We've agreed to build an electric fixed-wing camera drone with its own portable catapult for the patrol crews of a pipeline and power-line operator. They walk or drive to places with no runway and often no road, so two people have to carry the set in, put it up on grass, launch, and get the aircraft back on its belly in the same field. Their own people will repair it, so what wears or breaks should come off with hand tools. We plan 60 complete sets a year.

The aircraft should weigh no more than 12 kg and the whole set no more than 40 kg. Taken apart, nothing may be longer than 2 m, because it rides in a van. Set up, the catapult has to stand within 5 m of length on firm turf. We want two hours in the air at about 20 m/s, with a live daylight picture, and the camera should see everything from the horizon to straight down. The aircraft must leave the catapult fast enough to fly in still air, with its motor already running. Before that it has to sit safely on the catapult in a breeze, and no single tug or slip may set it off. Getting the catapult ready to shoot should take under a minute by power, not muscle. The power comes from a 24 V vehicle battery through the crews' two-pole 50 A plug. Expect light rain, wet grass, grit and frost.

For making it we have what a small drone firm normally has: machining, sheet work, welding, plastics forming, laminating, printing and electronics assembly, plus outside suppliers for extrusions, castings, mouldings, springs, coatings and standard parts.

The designer's answer:

**What the launch asks for**

I start with the launch, because it loads almost everything else. I allow 10.7 kg for the aircraft, which is 105 N. With a 3 m span and about 0.6 m² of wing at a lift coefficient of 1.3, it stalls near 15 m/s. I want 15% over that, so it must leave at 17.2 m/s. A 1.9 kg carriage goes with it, so the energy is ½ × 12.6 × 17.2² = 1.9 kJ.

A 5 m site leaves room for a 4 m rail. Once the stopping gear is in, the carriage has 2.28 m to run, so the mean acceleration is 17.2² / (2 × 2.28) = 65 m/s², or 6.6 g. Half that run would need 13 g.

A pneumatic cylinder could give the 0.8 kN mean push with a bore of about 42 mm at 6 bar. But its piston seals would have to run at 17 m/s, and the crew would carry a compressor and a tank. Two 16 mm rubber cords store about 2.8 kJ and need neither. They run outside the rail, from the carriage round two 90 mm head pulleys and back underneath to a sliding yoke. The price is that rubber pulls hardest at the start: 1,900 N / 12.6 kg = 151 m/s², about 15 g. I take that as the load case for the mountings.

**A rail that comes apart**

The rail is a slotted box in 6063-T6, 40 mm wide and 90 mm deep, with 3 mm side walls. At 60 sets it uses about 240 m of one section a year, which suits an extrusion. Eight of the carriage's ten wheels run inside it, and a T-rib below guides the yoke. A hollow floor resists twist.

One length would not fit the van, so there are five. Folding hinges would carry play into the tracks, so the sections part. A spigot lines up the floors, a clevis pin holds one side and a draw bolt the other. The draw lugs stand 0.3 mm apart: the bolt first presses the rail ends together, then the lugs meet and take the excess.

The head stands on two 25 mm aluminium legs with feet 0.94 m apart. The rear leg is steel and is welded to a foot 230 mm wide, which keeps the rail from rolling. Two 16 × 450 mm stakes lean 15° forward there, so recoil drives them in. I estimate that they hold 2.3 kN in firm turf, against cords that pull 1.9 kN at most. That is only 1.2 times the recoil, so a second pair stands nearer the leg, 50 mm from the middle, and leans 15° aft.

**Winding, holding, letting go, stopping**

A 24 V gear motor winds the yoke back 2.45 m. At full pull the rope lies on the drum's third layer, at 26 mm radius: 1,900 × 0.026 = 49 N·m, against 55 N·m rated. At 30 rpm and the mean radius of 22 mm the rope moves 69 mm/s, so winding takes 35 s. A reed switch stops the haul, the winch's geared switch backs it up, and a brake holds the load.

The latch is a hardened pawl that props a roller on the carriage. Its end face is an arc about its own pivot, so the cords' load passes through the pivot and doesn't turn the pawl. I estimate 50 N at the tail to open it. One safety pin goes through rail and carriage. A second goes through the pawl and enters only when the latch is fully shut, so a tug on the lanyard does nothing.

The carriage arrives with ½ × 1.9 × 17.7² = 300 J. I allow 350 J, over six urethane pads that give 125 mm: 2.8 kN mean, with an estimated peak of 7 to 8 kN, still to be tested. That peak also jerks the rail forward, the way in which the forward-leaning stakes hold worst; it drives the aft-leaning pair in. The test must cover all four, and they need pull tests both ways. The recoil bends the rear leg to 130 MPa; four stakes could hold 4.6 kN, which makes 130 × 4.6 / 1.9 = 315 MPa against a yield of 355, so the tests must cover the leg too. The buffer's peak is above even those 4.6 kN: how much of it the rail's own mass takes must be worked out before release, and stakes and leg strengthened if that isn't enough. The aircraft slides on out of its cradle. Until then two ball plungers in notches of its shoe hold it with about 115 N, so the motor can run. The 1.6 kN of launch thrust goes into that 4 mm aluminium shoe and its three M4 screws, about 540 N each.

**The aircraft around its camera and battery**

The camera wants the nose, so the propeller goes behind the tail. A tractor propeller would stand in the picture and hit the ground first. The two blades fold. A 1.5 kW outrunner drives them directly, with 1.2 N·m continuous and 2 N·m peak.

For endurance I assume a glide ratio of 12. That gives 8.7 N of drag, or 175 W at 20 m/s, 290 W at 60% drive efficiency, and 320 W with the electronics. A pack of 22.2 V × 40 Ah holds 888 Wh, and 85% of it lasts 2.4 hours. It weighs 3.95 kg and sits ahead of the wing to balance the tail. At 15 g it pushes back with 580 N, which a ribbed nylon frame takes through foam pads.

Each wing slides on a 20 × 2.5 mm 7075 joiner and is locked by one M3 screw. Launch bends the joiner hardest, at the root: about 1.2 kg × 151 m/s² × 0.6 m = 109 N·m, over 537 mm³, is 203 MPa. The latch lets go at once, which can double that to 406, against a yield near 500. In a 3 g pull-up the 22 × 0.9 mm spar, alone beyond the joiner's end, sees 112 N × 0.52 m / 302 mm³ = 193 MPa. At launch the wing bends fore and aft, and there the skins, as deep as the chord, take most of the load off the spar.

The skins are vacuum-formed ABS, 1.4 mm on the body and 1.1 mm on the wings. A glass and carbon laminate would be lighter and stiffer. I choose ABS because it forms quickly over simple tools and bonds with solvent, which suits the crews' repairs. Frames, nose, tail and control surfaces are sintered nylon. They are hollow, ribbed and nearly all different, and 60 sets don't justify moulds. Brackets and trays are laser-cut sheet.

**Moving surfaces and camera**

The elevator is the hardest surface to move. At 28 m/s the pressure is 480 Pa; on 0.036 m² with a 48 mm chord and a hinge coefficient of 0.3 it needs 0.25 N·m. The servo gives 0.6 continuously, through equal 16 mm arms. Aileron and rudder need less.

The camera hangs in a two-axis gimbal behind a round front window and a flat chin window. The roll motor lifts the offset tilt motor, 0.04 kg × 9.81 × 22 mm = 0.009 N·m, or about 0.012 with the yoke that carries it, against 0.03 rated.

**Wiring, building and reaching things**

Battery current branches at a sensor. One branch goes through a 100 A fuse and an external arming plug to the motor. The other is tapped ahead of both and feeds the controls, so they can be checked with the motor dead. On the way aft the tail's servo leads run above the motor's power leads. One hose joins the pitot tube to the air data sensor, and the two static ports share another through a tee.

Frames, trays, tail body and harness go into one body skin before the other closes over them. Gimbal, nose, wings and tail surfaces follow. In service the nose comes off by four screws, the hatch opens over the battery, and a side door reaches the boards and the motor controller. The skid wears at every landing, so it is a piece of its own under the tail, held by two M3 screws; printed on, it would take the whole tail body with it. The carriage's wheel axles slide in up to a collar, and the clips that hold the wheels hold them too; pressed in, they would need a press in the field. A baffle behind the air scoop, a gasketed lid and keel drains deal with rain.

**Check against the brief**

- Aircraft under 12 kg: not shown; by estimate 10 to 11 kg. Set under 40 kg: not shown either; by estimate 32 to 37 kg with all four stakes. The changes below come on top and must be added up before release. Both are to be weighed.
- Carried and put up by two: up to 37 / 2 = 18.5 kg each, without the vehicle battery; to be tried.
- Nothing over 2 m: met. The two rear rail sections stay together with the carriage and measure 1.79 m with the leg on.
- Within 5 m: met, 4.3 m.
- Two hours: 2.4 by estimate, to be tested.
- Live daylight picture: a 1080p camera, a video encoder and a radio with a 2.4 GHz antenna send it; to be tested.
- Horizon to straight down: missed. The wall between the two windows hides about 20° to 50° below the horizon, so the crew must turn or fly on to see that band. One formed pane from front to chin must replace both windows, and the chin guard's front bar, which would cross it, must go; the pane's distortion is to be tested.
- Launch speed: not shown. I expect 17 to 18 m/s against 17.2, so the low end misses, and added weight makes it worse. It is to be worked out again with that weight and tested, first with cold cords; if it falls short, rail and cords must be lengthened within the 5 m.
- Motor running at launch: the hold-back is to be tested at full throttle.
- Ready in under a minute: met from slack cords, 35 s of winding. Missed for a repeat shot: the winch first pays out for as long again, while the crew draws the carriage back by hand. I ask the buyer whether the crew may reset it during the flight; if not, the winch needs more speed and a return line for the carriage.
- 24 V supply and 50 A plug: met, a 24 V winch behind a 30 A pendant and a two-pole 50 A plug.
- No single slip fires it: met with both pins in, missed once they are out, when one tug of about 50 N on the lanyard does. The pawl's pin must become one that a second line draws from the lanyard's end, just before the shot. Only the pins and the drill prevent a shot without an aircraft, which the buffer isn't sized for. A sprung hook on the carriage must hold it to the rail, against the cords' full 1.9 kN, until a seated aircraft presses the hook clear; its hold is to be tested.
- Standing in a breeze: two padded arms steady the wings; to be tested.
- Belly landing, rain, grit and frost: to be tested.
- Repair with hand tools: met for wings, tail surfaces, nose, shoe, skid, boards and most of the launcher, with its wheel axles. Missed for the body frames and the tail body, which are bonded in. The tail body must be screwed on, but its spigot in the skins widens by about 1 mm a side towards the front and can't be drawn out aft; a straight one and its screws have still to be worked out. I ask the buyer whether a broken frame may mean a new body.
- 60 sets a year: the processes suit it; the hours for more than one set a week have not been added up yet.

Three more trade-offs are mine. The 15 g peak is above the 10 g usual for such launches, so the bought electronics need a shock test. The propeller tip passes 30 mm over the rail and only 5 mm over the saddle's wheels; more room would need a taller pylon. A struck blade throws splinters, so the pylon must grow; the tail's dip at release, still to be worked out, sets by how much. And the nylon tail is heavy: the aircraft balances 120 mm behind the wing's leading edge, which I estimate is only a tenth of the mean chord ahead of the neutral point. The taller pylon and the tail's screws add weight 0.7 m behind the balance point: each 100 g takes 0.1 × 700 / 10.7 = 7 mm of that 20 mm margin, so ballast in the nose must make up for it.

The model that follows still lacks these changes, and I won't release it without the carriage's hook, the pawl pin's line, the taller pylon and its ballast, the single pane and the screwed-on tail body, nor before the buyer has answered both questions.

design.py (build123d, millimetres) builds the pieces and their assembly, and ends with product, the parts list, where each made piece names the folder of its shop programs. Its other words: bodies: what moves as one, the first standing still; joins: how the copies of a body hold; joints: a tree, each at 0 in the pose drawn; stops: copies that meet at the end of a range; loops: pins that close a linkage; couples: gears, screws, belts and cables; followers: pushed along until they touch; springs: their two ends; cables: drawn only; order: each copy with the way it comes from, and how far; show: about six seconds of the product at work; beside: lies by the product; yearly: how many are made in a year; spec: the ratings, loads, sizes and flows of such a product; drives: what moves each axis; tools: tool points with their payload. Part 1 of 6:

FILE: design.py
"""Electric fixed-wing camera drone on its elastic rail launcher.

Launcher and aircraft share one frame: x runs aft along the rail from its rear end, y to starboard, z up from the rail's top.
"""
import math
from bisect import bisect
from functools import cache, partial

from build123d import *


PORT, STARBOARD = -1, 1
SIDES = (PORT, STARBOARD)
PITCH = {2: 0.4, 2.5: 0.45, 3: 0.5, 4: 0.7, 5: 0.8, 6: 1, 8: 1.25}  # ISO 261 coarse
CLEAR = {2.2: 2.5, 2.5: 2.9, 3: 3.4, 4: 4.5, 5: 5.5, 6: 6.6, 8: 9}  # ISO 273 medium
PILOT = 1.7  # for the 2.2 thread-forming screws
INSERT_LENGTH = {3: 5, 4: 8}
CLINCH_HOLE = 4.2  # M3 self-clinching nuts and stand-offs
CLIP_GROOVE, CLIP_WIDTH, CLIP_PLAY = 6, 0.75, 0.04  # DIN 6799
LEAD_IN = 0.5
PRESS = 0.03  # interference; holes for dowels are reamed so much under size

# ---------------------------------------------------------------- launcher

ELEVATION, REAR_HEIGHT = 10, 230

# Rail: a slotted box with tracks inside for the carriage, a hollow floor against twist, and a T-rib underneath for the cord yoke
RAIL_HALF, RAIL_DEPTH, RAIL_WALL, RAIL_SLOT, TRACK_HALF, TRACK_Z = 20, 90, 3, 10, 12.5, (-6, -77.5)
FLOOR_Z, FLOOR_WALL = -80, 2.4
RIB_STEM, RIB_HEAD, RIB_NECK_Z, RIB_Z = 8, 20, -93.5, -96
SEAMS = [-3960, -3135, -2684, -1480, -1047, 40]
BAY_PITCH, BAY_TOP, BAY_BOTTOM, BAY_WEB, BAY_CORNER = 70, -20, -77, 7, 3.5
BAYS = [[(-3775, 8, 1)], [(-3055, 4, 1)], [(-2595, 14, 1)], [], [(-570, 3, -1), (-230, 3, -1)]]  # of each section: start, count, slant

# Rail joints: a spigot in the floor lines up the tracks of sections cut from one extrusion; a pin holds one side, a draw bolt the other.
# Dowels set each leaf and lug from its rail's end. The bolt draws the rails' ends together until the lugs meet, and these take the rest of its force.
HINGE_SIDES = [STARBOARD, PORT, STARBOARD, PORT]
JOINT_Z, JOINT_COLUMNS, JOINT_ROW = -46, (30, 49, 68), 8
LEAF_LENGTH, LEAF_HEIGHT, LEAF_THICK, KNUCKLE_R = 78, 40, 8, 9
LEAF_DOWEL, LEAF_DOWELS_X = (4, 10), (18, 58)
LUG_HEIGHT, LUG_BOSS, LUG_RISE, LUG_BOLT, LUG_GAP = 36, 20, 26, 19, 0.3
LUG_DOWEL_X = LEAF_DOWELS_X[1]  # in line with the leaf's
NUT_PLATE = (54, 25, 3)  # plates and screw tips stay 2 mm clear of the carriage's wheels
JOINT_SPIGOT, JOINT_SPIGOT_PLAY, JOINT_SPIGOT_NOSE = (-20, 50), 0.1, (6, 2)
PIN_D, PIN_HEAD = 8, (12, 2)
PIN_CLIP_TAB = (22, 12, 6)  # reach, width and eye
KEEPER_GAP, KEEPER_THICK, KEEPER_WIDTH, KEEPER_SPACER = 27, 4, 20, (10, 2)
KEEPERS = {"front": (1, 0, -28, -82, 24), "rear": (2, 2, 80, -55, 26)}  # joint, screw column, the paddle's offset, drop and radius

# Head
HEAD_BLOCK_LENGTH, BLOCK_PLAY, HEAD_HOLES = 170, 0.1, 22
HEAD_WINDOWS = [(-3928, -42, 24, 52), (-3866, -46, 26, 44)]
HEAD_PLATE_HALF, HEAD_PLATE_THICK, HEAD_TOE, HEAD_SCREWS_Z = 22, 4, 38, (-22, -58)
HEAD_PLATE_TOP, HEAD_PLATE_BEND, GUY_HOLE = 2, 6, (9, 8)
AXLE, AXLE_D, AXLE_HOLE = (-3899, -48), 16, 18
CORD_D, CORD_Y, CORD_RADIUS = 16, 36, 46
CORD_PULL = 1900  # newtons, of both cords when wound in to 78 % stretch; they store 2.8 kJ
PULLEY_D, PULLEY_WIDTH, PULLEY_BEARING = 90, 22, (12, 32, 10)  # bearing 6201
GUARD_Y, GUARD_THICK, GUARD_WIDTH, GUARD_POST, GUARD_POSTS = 48, 3, 12, (8, 1.5), [(40, 32), (-56, -22)]
# Buffer: six pads, kept in line by guides that slide in the rail; it takes the carriage's 350 J in 125 mm, and bulges to 31 of the rail's 34
BUFFER, BUFFER_Z, BUFFER_PADS, BUFFER_GUIDE = (35, 22, 62), -42, 6, (3, 33, 70)

# Legs and wing arms. A socket: its outline, the mouth of its bore, the bore's angle from straight down and its depth, screw rows.
SOCKET_HALF, SOCKET_BOSS, SOCKET_FLANGE, SOCKET_SCREW_X, SOCKET_PIN, SOCKET_BOLT_HOLE = 26.5, 16.5, 8, 21.5, (5, 30), 5.1
LEG_D, LEG_WALL, LEG_ROOT, LEG_RAKE = 25, 2, (-3820, -42), 4
LEG_SOCKET = dict(d=LEG_D, top=28, bottom=-35, mouth=(-27, 34), angle=26.5, depth=42, wall=18, rows=(-27, 19))
ARM_D, ARM_WALL, ARM_LENGTH, ARM_ROOT = 22, 1.5, 656, (-740, -113)
ARM_SOCKET = dict(d=ARM_D, top=16, bottom=-22, mouth=(12, 47), angle=111.3, depth=38, wall=16, rows=(-15, 8))
ARM_PAD_D, ARM_PAD_LENGTH, ARM_PAD_GRIP = 34, 58, 36
FOOT_COLLAR, FOOT_SPIGOT = 8, 22
# The rear leg, a steel tube, is welded to a flat foot that lies across in the grass and holds the rail's rear end level.
# Two stakes take the recoil; their heads lean forward, so that it drives them in. Two more, nearer the leg, lean aft against the buffer's jerk.
# Stakes: x, y and turn of each pair
REAR_LEG_WALL, REAR_FOOT, REAR_FOOT_CORNER = 4, (64, 230, 4), 12
STAKE, STAKE_AT, STAKE_RAKE, STAKE_SLEEVE, STAKE_HOLE = (16, 450), [(8, 90, 0), (8, 50, 180)], 15, (22, 2.5, 16), 18
STRUT_MOUTH, STRUT_ANGLE, STRUT_DEPTH = (72, -75), 30, 52
TAIL_BLOCK_FRONT, TAIL_BOLTS, TAIL_EYE = -15, [(-3, -67), (22, -17)], (12, -108)
TAIL_CHEEK, TAIL_CHEEK_THICK = [(-22, -7), (56, -7), (56, -84), (36, -121), (-22, -121)], 4

# Winch and cord yoke
WINCH_MOUNT_X, CHEEK_THICK = -827, 8
CHEEK = [(-808, -30), (-748, -30), (-710, -88), (-710, -142), (-770, -172), (-850, -172), (-850, -88)]
DRUM, DRUM_CORE, DRUM_FLANGE, DRUM_WIDTH, DRUM_CHEEK, WINCH_SHAFT = (-810, -134), 32, 72, 39, 4, 18
GEARBOX, GEARBOX_SCREWS, BUSH_D, BUSH_LENGTH, ROPE_D = 76, 30, 22, 12, 4
DRUM_HOLES = (DRUM_WIDTH / 2, 10)  # set screw and rope screw, from the end
KEY, KEYSEAT, KEYWAY, DRUM_SCREW = (28, 6), 3.5, 2.8, (5, 6)  # DIN 6885 A
YOKE_X, YOKE_LENGTH, YOKE_HALF, YOKE_TOP, YOKE_BOTTOM, YOKE_CORD_Z, YOKE_PLAY, YOKE_TRAVEL = -1095, 26, 51, -82, -127, -112, 0.5, 2450
FERRULE_D, FERRULE_HEAD, FERRULE_LENGTH, FERRULE_BORE, FERRULE_FLOOR, FERRULE_SLOT = 20, (24, 4), 70, 16.5, 12, 17
FERRULE_WAIST, FERRULE_GRIP, FERRULE_CLIP = (38, 62), 11, (19, 1.3, 1.2)  # the stretched cord is 12 across; groove and ring to DIN 471
YOKE_MAGNET, YOKE_MAGNET_SEAT, YOKE_MAGNET_AT = (8, 4), 7.9, (-27, -89)  # it opens the limit switch 9 mm before the yoke meets its stop
WASHER = (8.4, 16, 1.6)  # ISO 7089 M8
SWITCH_Z, SWITCH_SCREWS_X, FAIRLEAD_X = -85, (-1084, -1072), -640
PENDANT, PENDANT_AT, SUPPLY_PLUG_AT = (130, 52, 36), (-290, -1210), (-480, -1250)  # on the ground

# Carriage, inside the rail
OVERTRAVEL, BLADE_RAMP, BLADE_WINDOW = 3, 60, (-1222, 40)
BLADE_THICK, BLADE_TOP, SPINE_BOTTOM, BOGIE_BOTTOM, BLADE_NOSE = 8, 1.2, -22, -76, -1275
BOGIES, WEB_BOTTOM, WEB_HOLES = [(BLADE_NOSE, -1120), (-640, -578)], -52, (-1085, 9, 50, 28)
WHEEL_X, WHEEL_Z, WHEEL_D, WHEEL_Y, WHEEL_BEARING = (-1168, -605), (-17.6, -66.2), 27.6, 5, (8, 22, 7)  # bearing 608
WHEEL_SEAT, AXLE_COLLAR, BLADE_HOLES = 10, (12, 1), 16
CROSSBAR, CROSSBAR_TOP, CROSSBAR_CORD_Z, CROSSBAR_SCREWS = (-1266, -1240), 5.2, -8, (-1259, -1247)
STRIKER, STRIKER_NOSE, STRIKER_PIN, STRIKER_PIN_X = (24, 22, 64), 8, (5, 20), 16
CRADLE, CRADLE_HALF, CRADLE_SCREWS, LIP, LIP_THICK, LIP_SCREWS = (-742, -456), 20, (-700, -560), -496, 3, (-478, -465)
CRADLE_CORNER, CRADLE_EAR_ROOT, CRADLE_STEP = 4.2, 6.5, -507
PLUNGER_RUN_OUT = 2.5  # the tapped holes run on into the floor, where they clear the balls
# Two ball plungers in the cradle's ears click into the shoe's notches, and hold the aircraft back with 115 N until the buffer stops the carriage
PLUNGER, PLUNGER_AT, PLUNGER_BALL, PLUNGER_STROKE, CRADLE_EAR = (8, 16), (-500, 7.2), 4.5, 1.5, (16, 32)
SADDLE, SADDLE_HALF, SADDLE_TOP, SADDLE_SCREWS, SADDLE_AXLE_X = (-170, -40), 11, 24, (-150, -60), -80
SADDLE_WHEEL_D, SADDLE_WHEEL_LIP = 25, (20, 0.6)  # low wheels, as the propeller passes over them; the bore and thickness of their lip

# Latch: a pawl that props a roller in the carriage's catch, and opens under full load with about 50 N at its tail
PAWL_PIVOT, PAWL_REACH, PAWL_FACE, PAWL_OPEN, PAWL_THICK, PAWL_STOP = (-330, -56), 95, (10.5, 16.5), 12, 8, 38
PAWL_EYE, PAWL_SLOT, PAWL_BORE, PAWL_STOP_PLAY = (6, -64), (-352, -310), 8.05, 0.2
SPRING_X, SPRING_D, SPRING_WIRE, SPRING_FITTED, SPRING_FREE, SPRING_COILS = -264, 14, 1.2, 30, 42, 6
CATCH_LENGTH, CATCH_HALF, CATCH_BOTTOM, CATCH_SCREWS, CATCH_GAP = 44, 10, -40, (-214, -201), 1
ROLLER = (5, 16, 12)  # track roller NATR 5
# A second safety pin, from starboard, goes through the pawl. It enters only when the latch is fully shut, goes in first and comes out last
PAWL_PIN, PAWL_PIN_HOLE = (62, 14), 8.3
SAFETY_PIN, TAG_Y, TAG_HOLE = (-1140, -46), -58, (-3, -10)
# The carriage gives forward as the cords are wound, so its hole lies aft of the tagged pin, which stays free
SAFETY_PIN_HOLE, SAFETY_PIN_OFFSET = 10.2, 0.6
TAG = [(0, 0), (12, -14), (-14, -48), (-108, -86), (-92, -30), (-58, -2)]

# ---------------------------------------------------------------- aircraft

# Body. Rows: x, half width, keel, back, upper and lower corner radius, forward lean of the section.
HULL = [(-1276, 21, 24, 96, 14, 11, 12), (-1272, 26, 18, 103, 17, 12, 12), (-1262, 32, 12, 110, 19, 13, 11), (-1238, 42, 8, 120, 20, 14, 8),
        (-1205, 55, 12, 131, 22, 14, 3), (-1172, 62, 19, 142, 24, 15, 0), (-1120, 65, 30, 156, 25, 15, 0), (-1040, 65, 48, 175, 26, 15, 0),
        (-950, 65, 68, 190, 26, 15, 0), (-880, 65, 79, 196, 24, 15, 0), (-835, 65, 77, 198, 22, 15, 0), (-808, 65, 64, 198, 22, 18, 0),
        (-786, 65, 40, 197, 22, 22, 0), (-762, 65, 18, 196, 22, 24, 0), (-730, 65, 10, 193, 22, 24, 0), (-640, 65, 10, 183, 22, 24, 0),
        (-565, 62, 10, 169, 22, 23, 0), (-460, 56, 20, 149, 22, 21, 0), (-370, 50, 29, 134, 21, 19, 0), (-270, 43, 38, 121, 19, 17, 0),
        (-130, 33, 45, 109, 16, 14, 0), (0, 23, 50, 99, 13, 12, 0), (22, 18, 54, 94, 11, 11, 0)]
HULL_HALF, HULL_WALL, PRINT_WALL, TAIL_WALL = 65, 1.4, 1.2, 1
HULL_CROWN = 3  # draft of back and keel, degrees
NOSE_TIP, NOSE_SEAM, TAIL_END = HULL[0][0], -1172, HULL[-1][0]
TAIL_SEAM, TAIL_PLUG = -220, 16
BOND, RIM, SEAM = 0.19, 0.08, 0.3  # glue line under a formed skin, half of that between two skins, gap between shells
FRAME_IN = HULL_WALL + BOND
FRAME_FLANGE, FRAME_WEB, FRAME_DEPTH, FRAME_FLOOR = 1.6, 2, 9, 8
SEAM_STRAP, SEAM_STRAP_PITCH = (28, 16, 1), 31
DROOP = 12.5
HATCH_SILL, HATCH_REAR, HATCH_CORNER, HATCH_SCREWS_X = 91, -940, 12, (-1164, -950)
GNSS, GNSS_X = (54, 44, 6), -992

# Nose; the wall between its two windows hides the camera's view from about 20 to 50 degrees down
CAMERA_Z, CAMERA_X, WINDOW_D, BEZEL_D = 52, -1239, 30, 35
CHIN, CHIN_SLOPE, CHIN_PANE, CHIN_CORNER, PANE_THICK, CHIN_GUARD = (-1247, 15), 20, (36, 34), 8, 2, (5, 3)
SKI_HALF, SKI_RUNNER, SKI_SOLE, SKI_HEEL = 25, 5, (-1256, -1190), -1174  # under the chin
PITOT_Z, PITOT_D, PITOT_WALL, PITOT_REACH, PITOT_LENGTH = 86, 6, 1.5, 12, 26
HOSE_D, NIPPLE, NIPPLE_BARB, NIPPLE_BORE = 4, (3, 8), (3.6, 3), 1.5  # for silicone hose 4 x 2.5
STATIC_Z, STATIC_LENGTH, STATIC_HOLE, TEE, TEE_Z = 60, 11, 2, 6, 35
NOSE_SCREWS = [(-1202, 30, 1), (-1184, 36, -1)]  # x, y, on the back (1) or the keel (-1)
NOSE_GRIP_X, NOSE_GRIP = -1187, (6, 42, 2.5)
NOSE_SPIGOT, NOSE_TONGUE, BULKHEAD, BULKHEAD_HOLE, HOSE_HOLE_Z = 7, 10, 3, 16, 80

# Camera gimbal
DAMPER, GIMBAL_DAMPERS, GIMBAL_PLATE, SHEET = (8, 8), (25, 14), (62, 40), 2
GIMBAL_MOTOR, GIMBAL_SCREW_R, GIMBAL_BORE, ROLL_YOKE_HALF = (28, 13), 8, 6, 12
CAMERA_HALF, CAMERA_TOP, CAMERA_SCREWS, CRADLE_WALL = 12, 13, (-4, 10), 4

# Frames and what they carry
NOSE_FRAME, BATTERY_FRAME, SPAR_FRAME = (NOSE_SEAM + SEAM, -1158), (-956, -930), (-850, -822)
TRAY_FRAMES, TRAY_FRAME_HALF = (-727, -617, -503), 7
BAY_ORIGIN, BAY_HALF, BAY_LENGTH, BAY_SIDE, BAY_SCREWS = (-1160, 0, 30.5), 58, 220, 16, (212, 41)
# The pack's size and place balance the aircraft 120 mm behind the wing's leading edge, a tenth of the mean chord ahead of its neutral point
BATTERY, BATTERY_START, STRAPS, STRAP_WIDTH = (165, 112, 100), 27, (68, 158), 20
BATTERY_STOP, BATTERY_PAD, BATTERY_PAD_AT = (42, 3, 82, 3), (28, 74, 3), (27, 44)  # stop: half width, foot, top, thickness
BATTERY_RIBS, NOSE_RIBS = (33, 36), [(14, 17), (39, 42)]
BATTERY_PLUG, BATTERY_SOCKET_AT = (11, 22, 22), (-963, 132)  # XT90; 22 mm of room for a finger on each side, and open above
BATTERY_LEAD_Z, BATTERY_WINDOW = 94, (39, 56, 94, 166)
BAY_FLOOR = [(-4, -30), (4, -30), (23, -46), (BAY_LENGTH, -46), (BAY_LENGTH, 46), (23, 46), (4, 30), (-4, 30)]
BAY_FLANGES, BAY_WINDOWS, BAY_WINDOW, TRAY_WINDOW = (23, 197), [(46, 20), (113, 56), (180, 20)], (70, 8), (22, 64, 6)
BAY_DUCT_X, BAY_DUCT = 12, (12, 24, 4)  # the leads and the hose from the nose run under the tray
TRAY, TRAY_HALF, TRAY_TOP, TRAY_BOTTOM, TRAY_THICK, TRAY_SCREW_Z, TRAY_SCREW_Y = (-740, -490), 47, 52, 32, 1.5, 40, 51
TRAY_TAB, TRAY_RELIEF = 20, 6
DOOR, DOOR_CORNER, DOOR_SCREWS_Z = ((-731.5, -498.5), (30, 120)), 10, (58, 108)  # service door, on the starboard side
BOARD, BOARD_X, BOARD_HOLES, BOARD_THICK, STANDOFF = (80, 76), -676, (36, 34), 1.6, 8
BOARD_PORTS = {"supply": (33, 14), "autopilot": (33, -9), "radio": (-33, 12), "encoder": (-33, -12),
               "port aileron": (-23, -32), "starboard aileron": (-23, 32), "elevator": (23, 32), "rudder": (23, -32)}
AUTOPILOT, AUTOPILOT_X, AUTOPILOT_EARS = (84, 44, 22), -560, (32, 28)
CONTROLLER, CONTROLLER_X, SENSOR, SENSOR_X, UNDER_TRAY_SCREWS = (76, 36, 18), -562, (56, 30, 13), -676, (20, 10)
# The video encoder hangs from a shelf over the gimbal, where its plugs are at hand with the nose off; its holes lie on a 30.5 square
ENCODER, ENCODER_AT, ENCODER_SCREWS, ENCODER_SHELF, SHELF_GUSSET = (62, 70, 22), (-1205, 0, 112), (15.25, 15.25), (-1225, 22, 2.5), (2, 128)
AIRSPEED, AIRSPEED_X = (24, 20, 10), -536
SHOE, SHOE_HALF, SHOE_TOP, SHOE_THICK, SHOE_BOSS, SHOE_NOTCH = (-738, -488), 15, 9.7, 4, (6, 7), 1.8
SCOOP, SCOOP_HALF, SCOOP_Z, INLET = (-886, -780), 22, (42, 86), ((-818, -784), 16, (47, 67))
ARMING, ARMING_D, ARMING_CAP = (-812, 108), 22, (42, 12)
CONNECTOR_D, CONNECTOR_X = 10, 108  # four-pole connectors of wings and tail

# Antenna covers: x, the height of the seat, of the top, and the neck's half sizes
COVER_D, COVER_WALL, SEAT_THICK, SEAT_FLOOR, SPIGOT_HEIGHT = 66, 1.5, 3, 2, 14
ANTENNAS = {"front": (-815, 202, 328, (14, 12)), "rear": (-388, 182, 262, (14, 12))}
# Bays between the frames whose seams have straps: from, to, and keel (-1) or back (1); the scoop backs its own stretch of the keel
SEAM_BAYS = [(NOSE_FRAME[1], BATTERY_FRAME[0], [-1]), (BATTERY_FRAME[1], SPAR_FRAME[0], [1]),
             *[(TRAY_FRAMES[k] + TRAY_FRAME_HALF, TRAY_FRAMES[k + 1] - TRAY_FRAME_HALF, SIDES[:k + 1]) for k in range(2)],
             (TRAY_FRAMES[2] + TRAY_FRAME_HALF, ANTENNAS["rear"][0] - ANTENNAS["rear"][3][0], SIDES), (ANTENNAS["rear"][0] + ANTENNAS["rear"][3][0], TAIL_SEAM - TAIL_PLUG, SIDES)]
PLINTH_D, ANTENNA_SCREWS, SEAL = 54, 13, (60, 1.5)
COMPASS, COMPASS_X, COMPASS_LEAD = (14, 20, 6), 17, (13, 17, 6)  # under the rear cover, 250 mm from the nearest battery lead; the hole for its lead

# Heat sink lid over the radio
LID_CENTRE, LID_SLOPE, LID, LID_BASE, LID_FINS = (-710, 0, 192.6), 5.7, (124, 72), 3, (8, 9, 1.8, 8)  # fins: count, pitch, thickness, height
COAMING, LID_SCREWS, RADIO, RADIO_SCREWS = (114, 64, 10), (48, 18), (76, 46, 18), (30, 18)
# Against rain: the coaming's flange is bonded under the skins all round, and the lid squeezes a foam gasket by 30 % before it meets its bosses.
# A baffle keeps the scoop's spray off the board, and each bay of the keel has its drains
COAMING_WALL, COAMING_FLANGE, LID_GASKET, LID_GASKET_FITTED = 3.5, 8, 2, 1.4
BAFFLE_TOP, DRAIN, DRAINS_X, DRAIN_Y = 92, 4, (-1153, -741, -630, -570), 19

# Flying surfaces: root and tip chord, length, sweep of the leading edge, length of the rounded tip, thickness and camber;
# hinge line and ends of the flap, and the wall of the tip
WING = dict(root=260, tip=136, span=1434, sweep=0, round=90, thick=0.14, camber=0.025, hinge=0.75, flap=(803, 1325), tip_wall=1.1)
TAILPLANE = dict(root=180, tip=160, span=464, sweep=14.4, round=62, thick=0.11, camber=0, hinge=0.72, flap=(1.5, 373), tip_wall=0.9)
FIN = dict(root=220, tip=150, span=346, sweep=56, round=65, thick=0.10, camber=0, hinge=0.72, flap=(1.5, 278), tip_wall=0.9)
TRAILING_EDGE, NOSE_DRAFT = 1.2, 3  # half the edge's thickness, and the draft at the leading edge
WING_ROOT, WING_INCIDENCE, TAILPLANE_ROOT, FIN_ROOT = (-900, 66, 162), 4.5, (-146, 36, 232), (-162, 0, 275)
TAILPLANE_INCIDENCE = 4  # the tailplane lifts; so set, it trims from 16 to 28 m/s within 3 degrees of elevator
WING_SKIN, TAIL_SKIN = 1.1, 0.8
WING_IN = WING_SKIN + BOND
WING_PANEL, TAILPLANE_PANEL, TIP_SPIGOT = 1326, 374, 12
RIBS, RIB_THICK, RIB_TAB = [274 + 175 * k for k in range(6)], 3, (32, 68, 4)
ROOT_RIB, LEAD_HOLE, AILERON_RIB, HINGE_RIB = 14, 8, 3, 5
AILERON_SPLIT = RIBS[HINGE_RIB] + RIB_THICK + 0.6
SPAR_AT, SPAR, OUTER_SPAR, SPAR_BUSH = (65, 5), (22, 0.9, 630), (16, 1, 540, 1160), 70  # diameter, wall, ends
JOINER, JOINER_STOP, JOINER_PLAY = (20, 2.5, 700), 8, 0.5
ROOT_PIN_X, ROOT_PIN, ROOT_PIN_HEAD, ROOT_PIN_FLAT, ROOT_PIN_PAD, ROOT_PIN_FLOOR = 174, (8, 13), (12, 2), 4.5, 10, 4
WING_LOCK, WING_LOCK_DEPTH = (7, -5.8), 21  # lock screw: its station and seat, and the depth of its hole
LEADING_ROD, LEADING_ROD_AT, COVE_WEB = 4, (3.25, 0.15), 2
COVES = {"inner": (RIBS[AILERON_RIB] + RIB_THICK, RIBS[HINGE_RIB]), "outer": (RIBS[HINGE_RIB] + RIB_THICK, WING_PANEL)}
TAIL_SPAR, TAIL_SPAR_X, TAILPLANE_SPAR_END, FIN_SPAR, TAIL_SCREW_S, TAIL_DOWEL = (10, 1.5), 52, 200, (-90, 150), 30, (22, 4, 24)
TAIL_RIBS, TAIL_WEB, TAIL_LEAD_X, TAIL_SCREW_SEAT, TAIL_NUT_POCKET = (110, 200, 290), 2, 65, 6.6, 5.7
HINGE_ROD, HINGE_PLAY, COVE, COVE_GAP, CUTOUT_CORNER, ELEVATOR_LUG = 3, 0.3, 4.5, 0.7, 3.1, 200
HINGE_FIT, HINGE_LAND = 0.05, 30  # next to a horn the hinge is reamed: with the link's eyes, 0.6 degrees of play at most
SPAR_BOLT_HOLE = 3.2  # ISO 273 fine
ELEVATOR_JOINER = (6, 4.5, 14)  # diameter, across the flat, length in each elevator
ELEVATOR_SCREW_SEAT = 4  # below the hinge line

# Servos and links, about the hinge line in the plane of the link
LINK_STATION, LINK_LENGTH, HORN_REACH, LINK_WIDTH, LINK_PIN, LINK_EYE = 25, 46, 16, 6, 3, 3.1
SERVO_CASE, SERVO_LUGS, SERVO_SPLINE = ((-7, 23), (5, 40), (-5, 5)), [(-10, 22), (26, 22)], 6  # 25-tooth spline
SERVO_BAY, SERVO_FLOOR, COVER_SCREWS = ((-61, -15), (-20, 54)), -5.5, [(-38, -14), (-38, 49)]
HORN = [(3.5, 2), (16, 2), (16, -6), (3, -18), (-3.5, -19.5), (-3.5, -13), (3.5, -8.5)]

# Tail. Pylon rows: z, leading edge, chord. Pod: x and radius of the four poles of its nose, and of its end.
PYLON = [(86, -214, 278), (113, -211, 274), (128, -196, 258), (150, -184, 245), (200, -174, 234), (FIN_ROOT[2] - SEAM, FIN_ROOT[0], FIN["root"])]
POD = [(-180, 0), (-180, 20), (-130, 34), (-60, 34), (70, 33)]
THRUST_Z, SKID, SKID_HALF, SKID_Z = 233, (-176, -50), 5, 21
SKID_SCREWS, SKID_GRIP = (-140, -75), 15  # the heads lie at least 6 mm inside the sole, clear of its wear
# The cone's back runs on under the pylon, and four bulkheads tie cone, pylon and pod together; the second carries the fin's spar.
# A side gust of 21 N on the fin rolls the tail 1.4 degrees
TAIL_FRAMES, TAIL_FRAME_THICK, PYLON_TOE = (-160, FIN_ROOT[0] + TAIL_SPAR_X, -56, -9), 1.4, (-202, 111, 130)  # the solid toe: its end, foot and top
TAIL_DUCT, TAIL_DUCT_Z, TAIL_RISER = (20, 26, 9), (78, 240), (-80, 34, 13)  # for air and leads, in cone and pod; the riser between them: x, length, width
POWDER_HOLE, POWDER_HOLES_Z = 6, (135, 170)
TAIL_VENT_AT, TAIL_VENT, TAIL_HOLE_AT, TAIL_HOLE = (-35, 76), (28, 16, 3), (0, 104), 5
MOTOR_PLATE, MOTOR_PLATE_SCREWS, MOTOR_SCREWS, MOTOR, MOTOR_SHAFT = (66, 3), 28.5, 15, (49, 50), 8
PROPELLER_R, PROPELLER_TURN = 203, 6  # 16 x 10 inch
HUB, HUB_PIVOT, HUB_FORK, DRIVE_PIN = (12, 18, 66), (7, 24), 8, 8
SPINNER, SPINNER_HOLE, TOMMY_HOLE, TOMMY_Z = (24, 27), 16, 4, 21
BLADE = [(38, 10, 70, 0.75), (55, 22, 38, 0.25), (80, 33, 27, 0.14), (110, 35, 20, 0.11), (145, 29, 16, 0.10), (180, 19, 13, 0.09), (PROPELLER_R, 7, 11, 0.12)]  # radius, chord, angle, thickness


# ---------------------------------------------------------------- shapes that the pieces share

CUT, KEEP = Mode.SUBTRACT, Mode.INTERSECT
X, Y, Z = Vector(1, 0, 0), Vector(0, 1, 0), Vector(0, 0, 1)
ORIGIN = Vector(0, 0, 0)


def sin(degrees):
    return math.sin(math.radians(degrees))


def cos(degrees):
    return math.cos(math.radians(degrees))


def tan(degrees):
    return math.tan(math.radians(degrees))


def block(xs, ys, zs, mode=Mode.ADD, at=Location()):
    """A box between two x, two y and two z."""
    low, high = zip(sorted(xs), sorted(ys), sorted(zs))
    add(at * Solid.make_box(*(b - a for a, b in zip(low, high)), Plane(low)), mode=mode)


def rod(start, way, d, length, mode=Mode.ADD, at=Location()):
    """A cylinder from start along way."""
    add(at * Solid.make_cylinder(d / 2, length, Plane(start, z_dir=way)), mode=mode)


def bore(start, way, d, length, at=Location()):
    rod(start, way, d, length, CUT, at)


def facing(point, way, across=None):
    """The place whose z points along way."""
    return Location(Plane(point, x_dir=across, z_dir=way))


def prism(points, plane, length, mode=Mode.ADD, corner=0):
    """A polygon on a plane, extruded along the plane's normal."""
    outline = Wire.make_polygon([plane.from_local_coords(p) for p in points])
    face = Face(outline)
    add(Solid.extrude(face.fillet_2d(corner, face.vertices()) if corner else face, plane.z_dir * length), mode=mode)


def slab(length, width, corner, zs, mode=Mode.ADD, at=Location()):
    """A rounded rectangle about the origin, between two z."""
    face = Face.make_rect(length, width, Plane.XY.offset(zs[0]))
    add(at * Solid.extrude(face.fillet_2d(corner, face.vertices()), Z * (zs[1] - zs[0])), mode=mode)


def screw_holes(places, d, depth):
    """A hole under each screw's head."""
    for at in places:
        bore(Z * 0.5, -Z, d, depth + 0.5, at)


def countersinks(places, d):
    """For ISO 10642 heads."""
    for at in places:
        add(at * Pos(0, 0, -0.62 * d) * Solid.make_cone(d / 2, 1.12 * d, 0.62 * d), mode=CUT)


def insert_holes(places, d):
    """For brass heat-set inserts, with room for the screw's tip."""
    screw_holes(places, d + 1, INSERT_LENGTH[d] + 2)


def both_sides(half):
    """A symmetric outline from its starboard half."""
    return half + [(-y, z) for y, z in reversed(half)]


def corners(x, y):
    return [(i * x, k * y) for i in SIDES for k in SIDES]


def circle(r, count, start=0):
    return [(r * cos(start + 360 * k / count), r * sin(start + 360 * k / count)) for k in range(count)]


def lowered(places, depth):
    return [at * Pos(0, 0, -depth) for at in places]


def turned(profile):
    """A body of revolution about z, from points (radius, z)."""
    with BuildPart() as part:
        with BuildSketch(Plane.XZ):
            Polygon(*profile, align=None)
        revolve(axis=Axis.Z)
    return part.part


def tube(d, wall, length):
    with BuildPart() as part:
        with BuildSketch():
            Circle(d / 2)
            if wall:
                Circle(d / 2 - wall, mode=CUT)
        extrude(amount=length)
    return part.part


def on_side(shape, side):
    """A starboard piece, or its mirror image for port."""
    return shape if side == STARBOARD else mirror(shape, Plane.XZ, mode=Mode.PRIVATE)


def hull_slope(rows, k, c):
    """The slope of column c at row k, such that the curve through the rows never overshoots them."""
    p, q = ((b[c] - a[c]) / (b[0] - a[0]) for a, b in (rows[i:i + 2] for i in (max(k - 1, 0), min(k, len(rows) - 2))))
    return 2 * p * q / (p + q) if p * q > 0 else 0


@cache
def hull_rows(inset):
    """The body's rows, moved in by inset."""
    def moved(k, c, way):
        return HULL[k][c] + way * inset * math.hypot(1, hull_slope(HULL, k, c))
    return [(r[0], moved(k, 1, -1), moved(k, 2, 1), moved(k, 3, -1), max(r[4] - inset, 2), max(r[5] - inset, 2), r[6]) for k, r in enumerate(HULL)]


def hull_row(x, inset=0.0):
    """The row at x."""
    rows = hull_rows(inset)
    k = min(max(bisect([r[0] for r in rows], x) - 1, 0), len(rows) - 2)
    a, b = rows[k:k + 2]
    h = b[0] - a[0]
    t = (x - a[0]) / h
    return [(1 + 2 * t) * (1 - t) ** 2 * a[c] + t * (1 - t) ** 2 * h * hull_slope(rows, k, c) + t * t * (3 - 2 * t) * b[c] + t * t * (t - 1) * h * hull_slope(rows, k + 1, c) for c in range(7)]


def hull_section(row, side=STARBOARD, rim=0.0):
    """Half a section from the back round to the keel: the poles of three straights and two corner arcs."""
    x, half, keel, back, upper, lower, lean = row

    def quarter(z, r, up):
        edge, reach = z - up * half * tan(HULL_CROWN), r * tan(45 - HULL_CROWN / 2)
        poles = [(rim, z - up * rim * tan(HULL_CROWN)), (half - reach * cos(HULL_CROWN), edge + up * reach * sin(HULL_CROWN)), (half, edge), (half, edge - up * reach)]
        return [Vector(x - (z - CAMERA_Z) * tan(lean), side * y, z) for y, z in poles]

    p = quarter(back, upper, 1) + quarter(keel, lower, -1)[::-1]
    return [p[0:2], p[1:4], p[3:5], p[4:7], p[6:8]]


def hull_loft(x0, x1, section):
    """A smooth solid from x0 to x1 through section(row), where row(inset) gives the body's row; one cubic span from row to row."""
    def weights(poles):
        return [1, cos(45 - HULL_CROWN / 2), 1] if len(poles) == 3 else [1, 1]

    def guide(a, b, k):
        def row(inset):
            at = [hull_row(a + (b - a) * i / 3, inset) for i in range(4)]
            share = [(6, 0, 0, 0), (-5, 18, -9, 2), (2, -9, 18, -5), (0, 0, 0, 6)][k]
            return [sum(w * v for w, v in zip(share, column)) / 6 for column in zip(*at)]
        return section(row)

    cuts = [x0, *(r[0] for r in HULL if x0 < r[0] < x1), x1]
    spans = [[guide(a, b, k) for k in range(4)] for a, b in zip(cuts, cuts[1:])]
    faces = [Face.make_bezier_surface(list(strip), [weights(strip[0])] * 4) for span in spans for strip in zip(*span)]
    for end in (spans[0][0], spans[-1][-1]):
        faces.append(Face(Wire([Edge.make_bezier(*poles, weights=weights(poles)) for poles in end])))
    return Solid(Shell(faces))


@cache
def hull(x0, x1, inset=0.0):
    """The body as a solid from x0 to x1, inset under its outer face."""
    return hull_loft(x0, x1, lambda row: hull_section(row(inset)) + hull_section(row(inset), PORT))


def foil_chord(surface, s):
    """Leading edge and chord at s from the root."""
    part = s / surface["span"]
    lead, chord = surface["sweep"] * part, surface["root"] + (surface["tip"] - surface["root"]) * part
    into_tip = max(s - surface["span"] + surface["round"], 0) / surface["round"]
    left = chord * math.sqrt(max(1 - into_tip ** 2, 0.015))
    return lead + chord - left, left


def foil_point(surface, s, u, face):
    """The point of the upper (1) or lower (-1) face at the fraction u of the chord: NACA four-digit sections."""
    lead, chord = foil_chord(surface, s)
    half = 5 * surface["thick"] * (0.2969 * math.sqrt(u) - 0.126 * u - 0.3516 * u ** 2 + 0.2843 * u ** 3 - 0.1036 * u ** 4)
    mean = surface["camber"] * (u * (0.8 - u) / 0.16 if u < 0.4 else (0.2 + u * (0.8 - u)) / 0.36)
    return Vector(lead + u * chord, s, chord * mean + face * (chord * half + u * TRAILING_EDGE))


def foil_edge(surface, s, face, inset=0.0, end=1.0, rim=0.0):
    """One face of the section at s, from the leading edge to the fraction end of the chord, inset under the outer face."""
    points = []
    for k in range(17):
        u = end * (1 - cos(k * 140 / 16)) / (1 - cos(140))
        p = foil_point(surface, s, u, face)
        along = (foil_point(surface, s, u + 1e-4, face) - p).normalized()
        inward = Vector(face * along.Z, 0, -face * along.X)
        points.append(p + X * inset + Z * face * rim if k == 0 else p + (inward if k < 16 else Z * -face) * inset)
    nose = Vector(sin(NOSE_DRAFT), 0, face * cos(NOSE_DRAFT)) * (points[1] - points[0]).length
    return Edge.make_spline(points, [nose, points[-1] - points[-2]], parameters=list(range(17)), scale=False)


def foil(surface, s, inset=0.0, end=1.0):
    upper, lower = (foil_edge(surface, s, face, inset, end) for face in (1, -1))
    return Wire([upper, Edge.make_line(upper @ 1, lower @ 1), lower])


def panel(surface, s0, s1, inset=0.0, end=1.0):
    """The straight-tapered part of a flying surface as a solid."""
    return Solid.make_loft([foil(surface, s, inset, end) for s in (s0, s1)], ruled=True)


def tip(surface):
    """The rounded tip as a solid."""
    start = surface["span"] - surface["round"]
    return Solid.make_loft([foil(surface, start + surface["round"] * sin(83 * k / 7)) for k in range(8)])


def tip_room(surface):
    """The hollow in a rounded tip; it keeps back from the leading edge, where the tip's wall slants."""
    def section(s):
        points = [foil_point(surface, s, u, face) - Z * face * surface["tip_wall"] for face in (1, -1) for u in (0.07, 0.15, 0.3, 0.5, 0.65, 0.86)[::face]]
        return Wire.make_polygon(points)
    start = surface["span"] - surface["round"]
    return Solid.make_loft([section(s) for s in (start - 2, *(start + surface["round"] * sin(a) for a in (12, 24, 36, 46, 55)))], ruled=True)


def hinge_point(surface, s):
    return (foil_point(surface, s, surface["hinge"], 1) + foil_point(surface, s, surface["hinge"], -1)) / 2


def hinge_radius(surface, s):
    """Of the flap's round nose."""
    return (foil_point(surface, s, surface["hinge"], 1) - hinge_point(surface, s)).Z - 0.2


def hinge_place(surface, s):
    """On the hinge line at s: y along the line, x aft."""
    along = (hinge_point(surface, 100) - hinge_point(surface, 0)).normalized()
    aft = along.cross(Z).normalized()
    return facing(hinge_point(surface, s), aft.cross(along), aft)


def link_place(surface):
    return hinge_place(surface, surface["flap"][0] + LINK_STATION)


def flap_body(surface, s0, s1, inset=0.0):
    def section(s):
        centre, r = hinge_point(surface, s), hinge_radius(surface, s) - inset
        nose = [centre + Vector(r * cos(a), 0, r * sin(a)) for a in (82, 180, 278)]
        tail = [foil_point(surface, s, 1, face) - Vector(3, 0, face) * inset for face in (1, -1)]
        return Wire([Edge.make_three_point_arc(*nose), Edge.make_line(nose[2], tail[1]), Edge.make_line(tail[1], tail[0]), Edge.make_line(tail[0], nose[0])])
    return Solid.make_loft([section(s0), section(s1)], ruled=True)


def flap_cutout(surface, s0, s1):
    """The corners, in plan, of what a flap takes from its surface."""
    (x0, x1), far = (hinge_point(surface, s).X - COVE for s in (s0, s1)), surface["root"] + 20
    return [(x0, s0), (far, s0), (far, s1), (x1, s1)]


def cove(surface, s0, s1):
    """The hollow in which a flap's nose turns."""
    return Solid.make_loft([Wire.make_circle(hinge_radius(surface, s) + COVE_GAP, Plane(hinge_point(surface, s), x_dir=X, z_dir=Y)) for s in (s0, s1)], ruled=True)


def side_view(y):
    """The plane at y whose coordinates are x and z; it faces port."""
    return Plane((0, y, 0), x_dir=X, z_dir=-Y)


def end_view(x):
    """The plane at x whose coordinates are y and z; it faces aft."""
    return Plane.YZ.offset(x)


# ---------------------------------------------------------------- where things lie

LAUNCHER = Pos(0, 0, REAR_HEIGHT) * Rot(0, 0, 90) * Rot(0, ELEVATION, 0)
GROUND, HERE = LAUNCHER.inverse(), [Location()]
FLIP = Rot(180, 0, 0)


def tail_screw_seat(face):
    """In a tail surface, for the bolt through its spar."""
    return Pos(TAIL_SPAR_X, TAIL_SCREW_S, 0) * Rot(0, 90 - 90 * face, 0) * Pos(0, 0, TAIL_SCREW_SEAT)


def outward(x, y, z, side):
    """On a side wall at the distance y from the middle; z points outward and y up."""
    return facing((x, side * y, z), Y * side, X * -side)


def upward(x, y, z):
    return Pos(x, y, z)


def downward(x, y, z):
    return Pos(x, y, z) * FLIP


def joint_place(x, side, way):
    """On the rail's wall at a seam; x runs away from the seam, fore (-1) or aft (1)."""
    return facing((x, side * RAIL_HALF, JOINT_Z), Y * side, X * way)


def socket_bore(socket):
    """At the floor of a socket's bore, z along its tube."""
    way = Vector(0, -cos(socket["angle"]), sin(socket["angle"]))
    return facing(Vector(0, *socket["mouth"]) - way * socket["depth"], way, X)


def socket_screws(socket):
    return [Pos(i * SOCKET_SCREW_X, y, SOCKET_FLANGE) for i in SIDES for y in socket["rows"]]


def cross_pin(depth, start):
    """Across a bore, half way along it; z points outward from start."""
    return facing((start, 0, depth / 2), X * math.copysign(1, start), Z)


def length_to_ground(at, collar):
    """Of the leg that starts at this place, less its foot."""
    start, way = (LAUNCHER * at).position, (LAUNCHER * at).z_axis.direction
    return round((LEG_D / 2 - start.Z) / way.Z - collar, 1)


def on_hull(x, z, side, inset=0.0):
    """On the body's flat side, z pointing outward."""
    ahead, here, behind = (hull_row(x + k, inset)[1] for k in (-1, 0, 1))
    return facing((x, side * here, z), Vector((ahead - behind) / 2, side, 0))


def on_back(x, rise=0.0):
    ahead, here, behind = (hull_row(x + k)[3] for k in (-1, 0, 1))
    normal = Vector((ahead - behind) / 2, 0, 1).normalized()
    return facing(Vector(x, 0, here) + normal * rise, normal, Y.cross(normal))


def on_crown(x, y, up):
    """On the body's back (1) or keel (-1), beside the seam; z points outward and x aft."""
    def spot(x, y):
        row = hull_row(x)
        z = row[3 if up > 0 else 2] - up * abs(y) * tan(HULL_CROWN)
        return Vector(x - (z - CAMERA_Z) * tan(row[6]), y, z)
    aft, across = spot(x + 1, y) - spot(x - 1, y), spot(x, y + 1) - spot(x, y - 1)
    return facing(spot(x, y), aft.cross(across) * up, aft)


def elevator_screw_seat(side):
    """Under an elevator, for the screw that draws it against the joiner's flat."""
    return hinge_place(TAILPLANE, TAILPLANE["flap"][0] + ELEVATOR_JOINER[2] / 2) * Rot(90 + 90 * side, 0, 0) * Pos(0, 0, ELEVATOR_SCREW_SEAT)


def sill(x):
    return HATCH_SILL + (x - NOSE_SEAM) * tan(DROOP)


JOINT_HOLES = [(x, i * JOINT_ROW) for x in JOINT_COLUMNS for i in SIDES]
LEAVES = [joint_place(x, side, way) for x, side in zip(SEAMS[1:], HINGE_SIDES) for way in SIDES]
LUGS = [joint_place(x, -side, way) for x, side in zip(SEAMS[1:], HINGE_SIDES) for way in SIDES]
DOWEL_TIP = LEAF_THICK - LEAF_DOWEL[1] - LEAD_IN
CHEEK_MOUNTS = [joint_place(WINCH_MOUNT_X, side, 1) for side in SIDES]
MOUNTS = LEAVES + LUGS + CHEEK_MOUNTS
KEEPER_SEATS = [[LEAVES[2 * joint + 1] * Pos(JOINT_COLUMNS[column], i * JOINT_ROW, LEAF_THICK) for i in SIDES] for joint, column, *_ in KEEPERS.values()]
KEEPER_Y = RAIL_HALF + LEAF_THICK + KEEPER_GAP
JOINT_SCREWS = [(k, at) for k, mount in enumerate(MOUNTS) for at in (mount * Pos(x, y, LEAF_THICK) for x, y in JOINT_HOLES)
                if all((at.position - seat.position).length > 1 for seats in KEEPER_SEATS for seat in seats)]
HINGE_PINS = [upward(x, side * (RAIL_HALF + KNUCKLE_R), JOINT_Z + LEAF_HEIGHT / 2) for x, side in zip(SEAMS[1:], HINGE_SIDES)]
LATCH_PINS = [facing((PAWL_PIVOT[0] + x, -RAIL_HALF, PAWL_PIVOT[1]), Y) for x in (0, PAWL_STOP)]
DRAW_BOLTS = [facing((x - LUG_BOSS, -side * (RAIL_HALF + LUG_BOLT), JOINT_Z), -X) for x, side in zip(SEAMS[1:], HINGE_SIDES)]
LEG_SOCKETS = [Pos(LEG_ROOT[0], 0, LEG_ROOT[1]) * Rot(0, LEG_RAKE, 0) * outward(0, RAIL_HALF, 0, side) for side in SIDES]
ARM_SOCKETS = [outward(ARM_ROOT[0], RAIL_HALF + CHEEK_THICK, ARM_ROOT[1], side) for side in SIDES]
LEGS = [at * socket_bore(LEG_SOCKET) for at in LEG_SOCKETS]
ARMS = [at * socket_bore(ARM_SOCKET) for at in ARM_SOCKETS]
STRUT = facing((STRUT_MOUTH[0], 0, STRUT_MOUTH[1]), (cos(STRUT_ANGLE), 0, -sin(STRUT_ANGLE)), Y) * Pos(0, 0, -STRUT_DEPTH)
LEG_LENGTH = length_to_ground(LEGS[0], FOOT_COLLAR)
STRUT_SLOPE = STRUT_ANGLE + ELEVATION
STRUT_LENGTH = ((LAUNCHER * STRUT).position.Z - REAR_FOOT[2]) / sin(STRUT_SLOPE)
REAR_FOOT_AT = Pos((STRUT * Pos(0, 0, STRUT_LENGTH)).position) * Rot(0, -ELEVATION, 0)
STAKE_SLEEVES = [REAR_FOOT_AT * Rot(0, 0, turn) * Pos(x, side * y, 0) * Rot(0, -STAKE_RAKE, 0) for x, y, turn in STAKE_AT for side in SIDES]
SOCKET_BORES = list(zip(LEGS + ARMS, [LEG_SOCKET["depth"]] * 2 + [ARM_SOCKET["depth"]] * 2, SIDES * 2))
SADDLE_WHEEL_Y = SADDLE_HALF + AXLE_COLLAR[1]
TRACK_WHEELS = [outward(x, WHEEL_Y, z, side) for x in WHEEL_X for z in WHEEL_Z for side in SIDES]
SADDLE_WHEELS = [outward(SADDLE_AXLE_X, SADDLE_WHEEL_Y, SADDLE_WHEEL_D / 2, side) for side in SIDES]
WHEELS = TRACK_WHEELS + SADDLE_WHEELS
FERRULES = [facing((x, side * CORD_Y, z), -X, Y * -side) for x, z in ((CROSSBAR[1], CROSSBAR_CORD_Z), (YOKE_X, YOKE_CORD_Z)) for side in SIDES]
PULLEY_SEAT = CORD_Y - PULLEY_BEARING[2] / 2
BLOCK_HALF, BLOCK_TOP, BLOCK_BOTTOM = RAIL_HALF - RAIL_WALL - BLOCK_PLAY, TRACK_Z[0] - 2 * BLOCK_PLAY, TRACK_Z[1] + 2 * BLOCK_PLAY
STRIKER_X, BUFFER_X = BLADE_NOSE - STRIKER_NOSE, SEAMS[0] + HEAD_BLOCK_LENGTH
BUFFERS = [facing((BUFFER_X + k * (BUFFER[0] + BUFFER_GUIDE[0]), 0, BUFFER_Z), X, Y) for k in range(BUFFER_PADS)]
STROKE = STRIKER_X - BUFFERS[-1].position.X - BUFFER[0]
ROLLER_X, ROLLER_Z = (p + (PAWL_REACH + ROLLER[1] / 2 + 0.02) * f(sum(PAWL_FACE) / 2) for p, f in zip(PAWL_PIVOT, (cos, sin)))
SHOE_BOTTOM = SHOE_TOP - SHOE_THICK
LIP_Z = SHOE_TOP + 0.2
CRADLE_SEAT = SHOE_HALF + 0.2
PLUNGER_SEATED = CRADLE_SEAT - SHOE_HALF + SHOE_NOTCH - PLUNGER_BALL / 2 * (1 / sin(45) - 1)
PLUNGERS = [outward(PLUNGER_AT[0], -CRADLE_SEAT, PLUNGER_AT[1], -side) for side in SIDES]

WING_AT = {side: Pos(WING_ROOT[0], side * WING_ROOT[1], WING_ROOT[2]) * Rot(0, WING_INCIDENCE, 0) for side in SIDES}
TAILPLANE_AT = {side: Pos(TAILPLANE_ROOT[0], side * TAILPLANE_ROOT[1], TAILPLANE_ROOT[2]) * Rot(0, TAILPLANE_INCIDENCE, 0) * Rot(90 - 90 * side, 0, 0) for side in SIDES}
FIN_AT = Pos(FIN_ROOT) * Rot(90, 0, 0)


def seam_straps(x0, x1, up):
    """Evenly spaced inside the back (1) or the keel (-1), z pointing inward."""
    count, (length, width, _) = int((x1 - x0) / SEAM_STRAP_PITCH), SEAM_STRAP
    for k in range(count):
        x = x0 + (x1 - x0) * (k + 0.5) / count
        ahead, here, behind = (up * hull_row(x + i * length / 2, HULL_WALL + RIM / 4)[3 if up > 0 else 2] - width / 2 * tan(HULL_CROWN) for i in (-1, 0, 1))
        along = Vector(length, 0, up * (behind - ahead))
        yield facing((x, 0, up * min(here, (ahead + behind) / 2)), Y.cross(along) * up, along)


def cove_line(s):
    """Where the web ahead of the aileron has its aft face."""
    return hinge_point(WING, s) - X * (hinge_radius(WING, s) + COVE_GAP)


def cove_place(which):
    """In the middle of the web's thickness: x outward along it, y up."""
    start, end = (cove_line(s) for s in COVES[which])
    along = Vector(end.X - start.X, end.Y - start.Y, 0).normalized()
    return facing(start - along.cross(Z) * COVE_WEB / 2, along.cross(Z), along)


def mirrored(at, side):
    """A place of the starboard wing, or its image in the port wing; z keeps its meaning."""
    plane = Plane(at)
    return facing(*(Vector(v.X, side * v.Y, v.Z) for v in (plane.origin, plane.z_dir, plane.x_dir)))


def in_wings(at):
    return [WING_AT[side] * mirrored(at, side) for side in SIDES]


def spanwise(x, s, z):
    return facing((x, s, z), Y, X)


def at_links(at):
    """A place about the link, at each of the four servos: port and starboard aileron, elevator, rudder."""
    return [*in_wings(link_place(WING) * at), TAILPLANE_AT[STARBOARD] * link_place(TAILPLANE) * at, FIN_AT * link_place(FIN) * at]


def wing_point(x):
    """Where the root's point at x of the chord lies in the body."""
    at = (WING_AT[STARBOARD] * Pos(x, 0, SPAR_AT[1])).position
    return at.X, at.Z


SERVO_AT = Pos(-LINK_LENGTH, 0, 0)
BAY_CENTRE, BAY_SIZE = Pos(sum(SERVO_BAY[0]) / 2, sum(SERVO_BAY[1]) / 2, 0), [b - a for a, b in SERVO_BAY]
SERVO_SCREWS = [SERVO_AT * Pos(x, y, 1) for x, y in SERVO_LUGS]
SERVO_COVER_SCREWS = [downward(x, y, SERVO_FLOOR - PRINT_WALL) for x, y in COVER_SCREWS]
SPAR_XZ, ROOT_PIN_XZ, CONNECTOR_XZ = wing_point(SPAR_AT[0]), wing_point(ROOT_PIN_X), wing_point(CONNECTOR_X)
PAD_Y = HULL_HALF - FRAME_IN
WING_LOCK_AT = downward(ROOT_PIN_X, *WING_LOCK)
NOSE_SEATS = [on_crown(x, side * y, up) for x, y, up in NOSE_SCREWS for side in SIDES]
SKID_SEATS = [on_crown(x, 0, -1) for x in SKID_SCREWS]
BATTERY_STOPS = (BATTERY_START - BATTERY_PAD[2], BATTERY_START + BATTERY[0] + BATTERY_PAD[2])
NOSE_FACE = facing((NOSE_TIP, 0, CAMERA_Z), (-cos(HULL[0][6]), 0, -sin(HULL[0][6])), Y)
CHIN_FACE = Pos(CHIN[0], 0, CHIN[1]) * Rot(0, CHIN_SLOPE, 0) * FLIP
PITOT_AT = facing((NOSE_TIP - (PITOT_Z - CAMERA_Z) * tan(HULL[0][6]) - PITOT_REACH, 0, PITOT_Z), X)
BAY_AT = Pos(BAY_ORIGIN) * Rot(0, -DROOP, 0)
DOOR_SCREWS = [on_hull(x, z, STARBOARD) for x in TRAY_FRAMES for z in DOOR_SCREWS_Z]
LID_AT = Pos(LID_CENTRE) * Rot(0, LID_SLOPE, 0)
GNSS_AT = on_back(GNSS_X, -1.5)
GIMBAL_AT = facing((NOSE_FRAME[0] - DAMPER[1], 0, CAMERA_Z), -X, Y)
ROLL_YOKE_AT = GIMBAL_AT * Pos(0, 0, SHEET + GIMBAL_MOTOR[1])
ROLL_YOKE_REACH = ROLL_YOKE_AT.position.X - CAMERA_X
TILT_Y = CAMERA_HALF + CRADLE_WALL + GIMBAL_MOTOR[1]
TILT_MOTOR_AT = facing((CAMERA_X, TILT_Y, CAMERA_Z), -Y, X)
CAMERA_AT = Pos(CAMERA_X, 0, CAMERA_Z)
GIMBAL_HOLES = circle(GIMBAL_SCREW_R, 2)
MOTOR_AT = facing((POD[-1][0] + MOTOR_PLATE[1], 0, THRUST_Z), X, Y)
HUB_AT = Pos(MOTOR_AT.position + X * MOTOR[1]) * Rot(PROPELLER_TURN, 0, 0)
BLADES_AT = [HUB_AT * Rot(turn, 0, 0) for turn in (0, 180)]
TAIL_SURFACES = [TAILPLANE_AT[PORT], TAILPLANE_AT[STARBOARD], FIN_AT]
TAILPLANE_SPAR_HALF = TAILPLANE_ROOT[1] + TAILPLANE_SPAR_END
TAILPLANE_SPAR_SCREWS = [TAILPLANE_SPAR_HALF + side * (TAILPLANE_ROOT[1] + TAIL_SCREW_S) for side in SIDES]
AILERON_ROD, ELEVATOR_ROD, RUDDER_ROD = WING_PANEL - RIBS[AILERON_RIB] + 11, TAILPLANE_PANEL - ELEVATOR_LUG + 22, FIN["flap"][1] + 16
SEATS = [Pos(x, 0, z) for x, z, *_ in ANTENNAS.values()]
COVER_SCREW_PLACES = [facing((COVER_D / 2 * cos(a), COVER_D / 2 * sin(a), 4), (cos(a), sin(a), 0)) for a in (0, 90)]

# Every copy of every piece, by its name.
PLACES = {
    "Hinge leaf": LEAVES, "Draw lug": LUGS, "Nut plate": MOUNTS, "Joint screw": [at for _, at in JOINT_SCREWS],
    "Joint spigot": [upward(x, 0, FLOOR_WALL - RAIL_DEPTH + JOINT_SPIGOT_PLAY) for x in SEAMS[1:-1]],
    "Leaf dowel": [at * Pos(x, 0, DOWEL_TIP) for at in LEAVES for x in LEAF_DOWELS_X], "Lug dowel": [at * Pos(LUG_DOWEL_X, 0, DOWEL_TIP) for at in LUGS],
    "Latch pin": LATCH_PINS, "Clevis pin": HINGE_PINS, "Pin clip": lowered(HINGE_PINS, LEAF_HEIGHT + CLIP_PLAY + CLIP_WIDTH - 0.04),
    "Draw bolt": DRAW_BOLTS, "Draw nut": [at * FLIP for at in lowered(DRAW_BOLTS, 2 * LUG_BOSS)],
    "Keeper spacer": [at for seats in KEEPER_SEATS for at in seats],
    "Keeper screw": lowered([at for seats in KEEPER_SEATS for at in seats], -KEEPER_GAP - KEEPER_THICK),
    "Front cord keeper": [outward(KEEPER_SEATS[0][0].position.X, KEEPER_Y, JOINT_Z, PORT)],
    "Rear cord keeper": [outward(KEEPER_SEATS[1][0].position.X, -KEEPER_Y - KEEPER_THICK, JOINT_Z, PORT)],
    "Head plate screw": [facing((SEAMS[0] - HEAD_PLATE_THICK, 0, z), -X) for z in HEAD_SCREWS_Z],
    "Head axle": [facing((AXLE[0], 0, AXLE[1]), Y)],
    **dict.fromkeys(("Pulley", "Pulley outer ring", "Pulley inner ring"), [outward(AXLE[0], PULLEY_SEAT, AXLE[1], side) for side in SIDES]),
    "Pulley spacer": [outward(AXLE[0], PULLEY_SEAT + PULLEY_BEARING[2], AXLE[1], side) for side in SIDES],
    "Cord guard": [outward(AXLE[0], y, AXLE[1], PORT) for y in (GUARD_Y, -GUARD_Y - GUARD_THICK)],
    "Guard post": [outward(AXLE[0] + x, RAIL_HALF, AXLE[1] + z, side) for side in SIDES for x, z in GUARD_POSTS],
    "Guard screw": [outward(AXLE[0] + x, GUARD_Y + GUARD_THICK, AXLE[1] + z, side) for side in SIDES for x, z in GUARD_POSTS],
    "Axle screw": [outward(AXLE[0], GUARD_Y + GUARD_THICK, AXLE[1], side) for side in SIDES],
    "Buffer": BUFFERS[:1], "Buffer pad": BUFFERS[1:], "Buffer guide": lowered(BUFFERS[1:], BUFFER_GUIDE[0]),
    "Leg socket": LEG_SOCKETS, "Leg screw": [at * screw for at in LEG_SOCKETS for screw in socket_screws(LEG_SOCKET)], "Leg": LEGS,
    "Arm socket": ARM_SOCKETS, "Arm screw": [at * screw for at in ARM_SOCKETS for screw in socket_screws(ARM_SOCKET)], "Wing arm": ARMS,
    "Arm pad": lowered(ARMS, ARM_PAD_GRIP - ARM_LENGTH), "Rear leg": [STRUT], "Foot": lowered(LEGS, -LEG_LENGTH), "Rear foot": [REAR_FOOT_AT],
    "Stake sleeve": STAKE_SLEEVES, "Ground stake": lowered(STAKE_SLEEVES, -STAKE_SLEEVE[2]), "Socket pin": [STRUT * cross_pin(STRUT_DEPTH, -SOCKET_PIN[1] / 2) * FLIP],
    "Socket bolt": [at * cross_pin(depth, -side * SOCKET_BOSS) for at, depth, side in SOCKET_BORES],
    "Tail cheek": [outward(0, y, 0, PORT) for y in (RAIL_HALF, -RAIL_HALF - TAIL_CHEEK_THICK)],
    "Tail bolt": [outward(x, RAIL_HALF + TAIL_CHEEK_THICK, z, PORT) for x, z in TAIL_BOLTS],
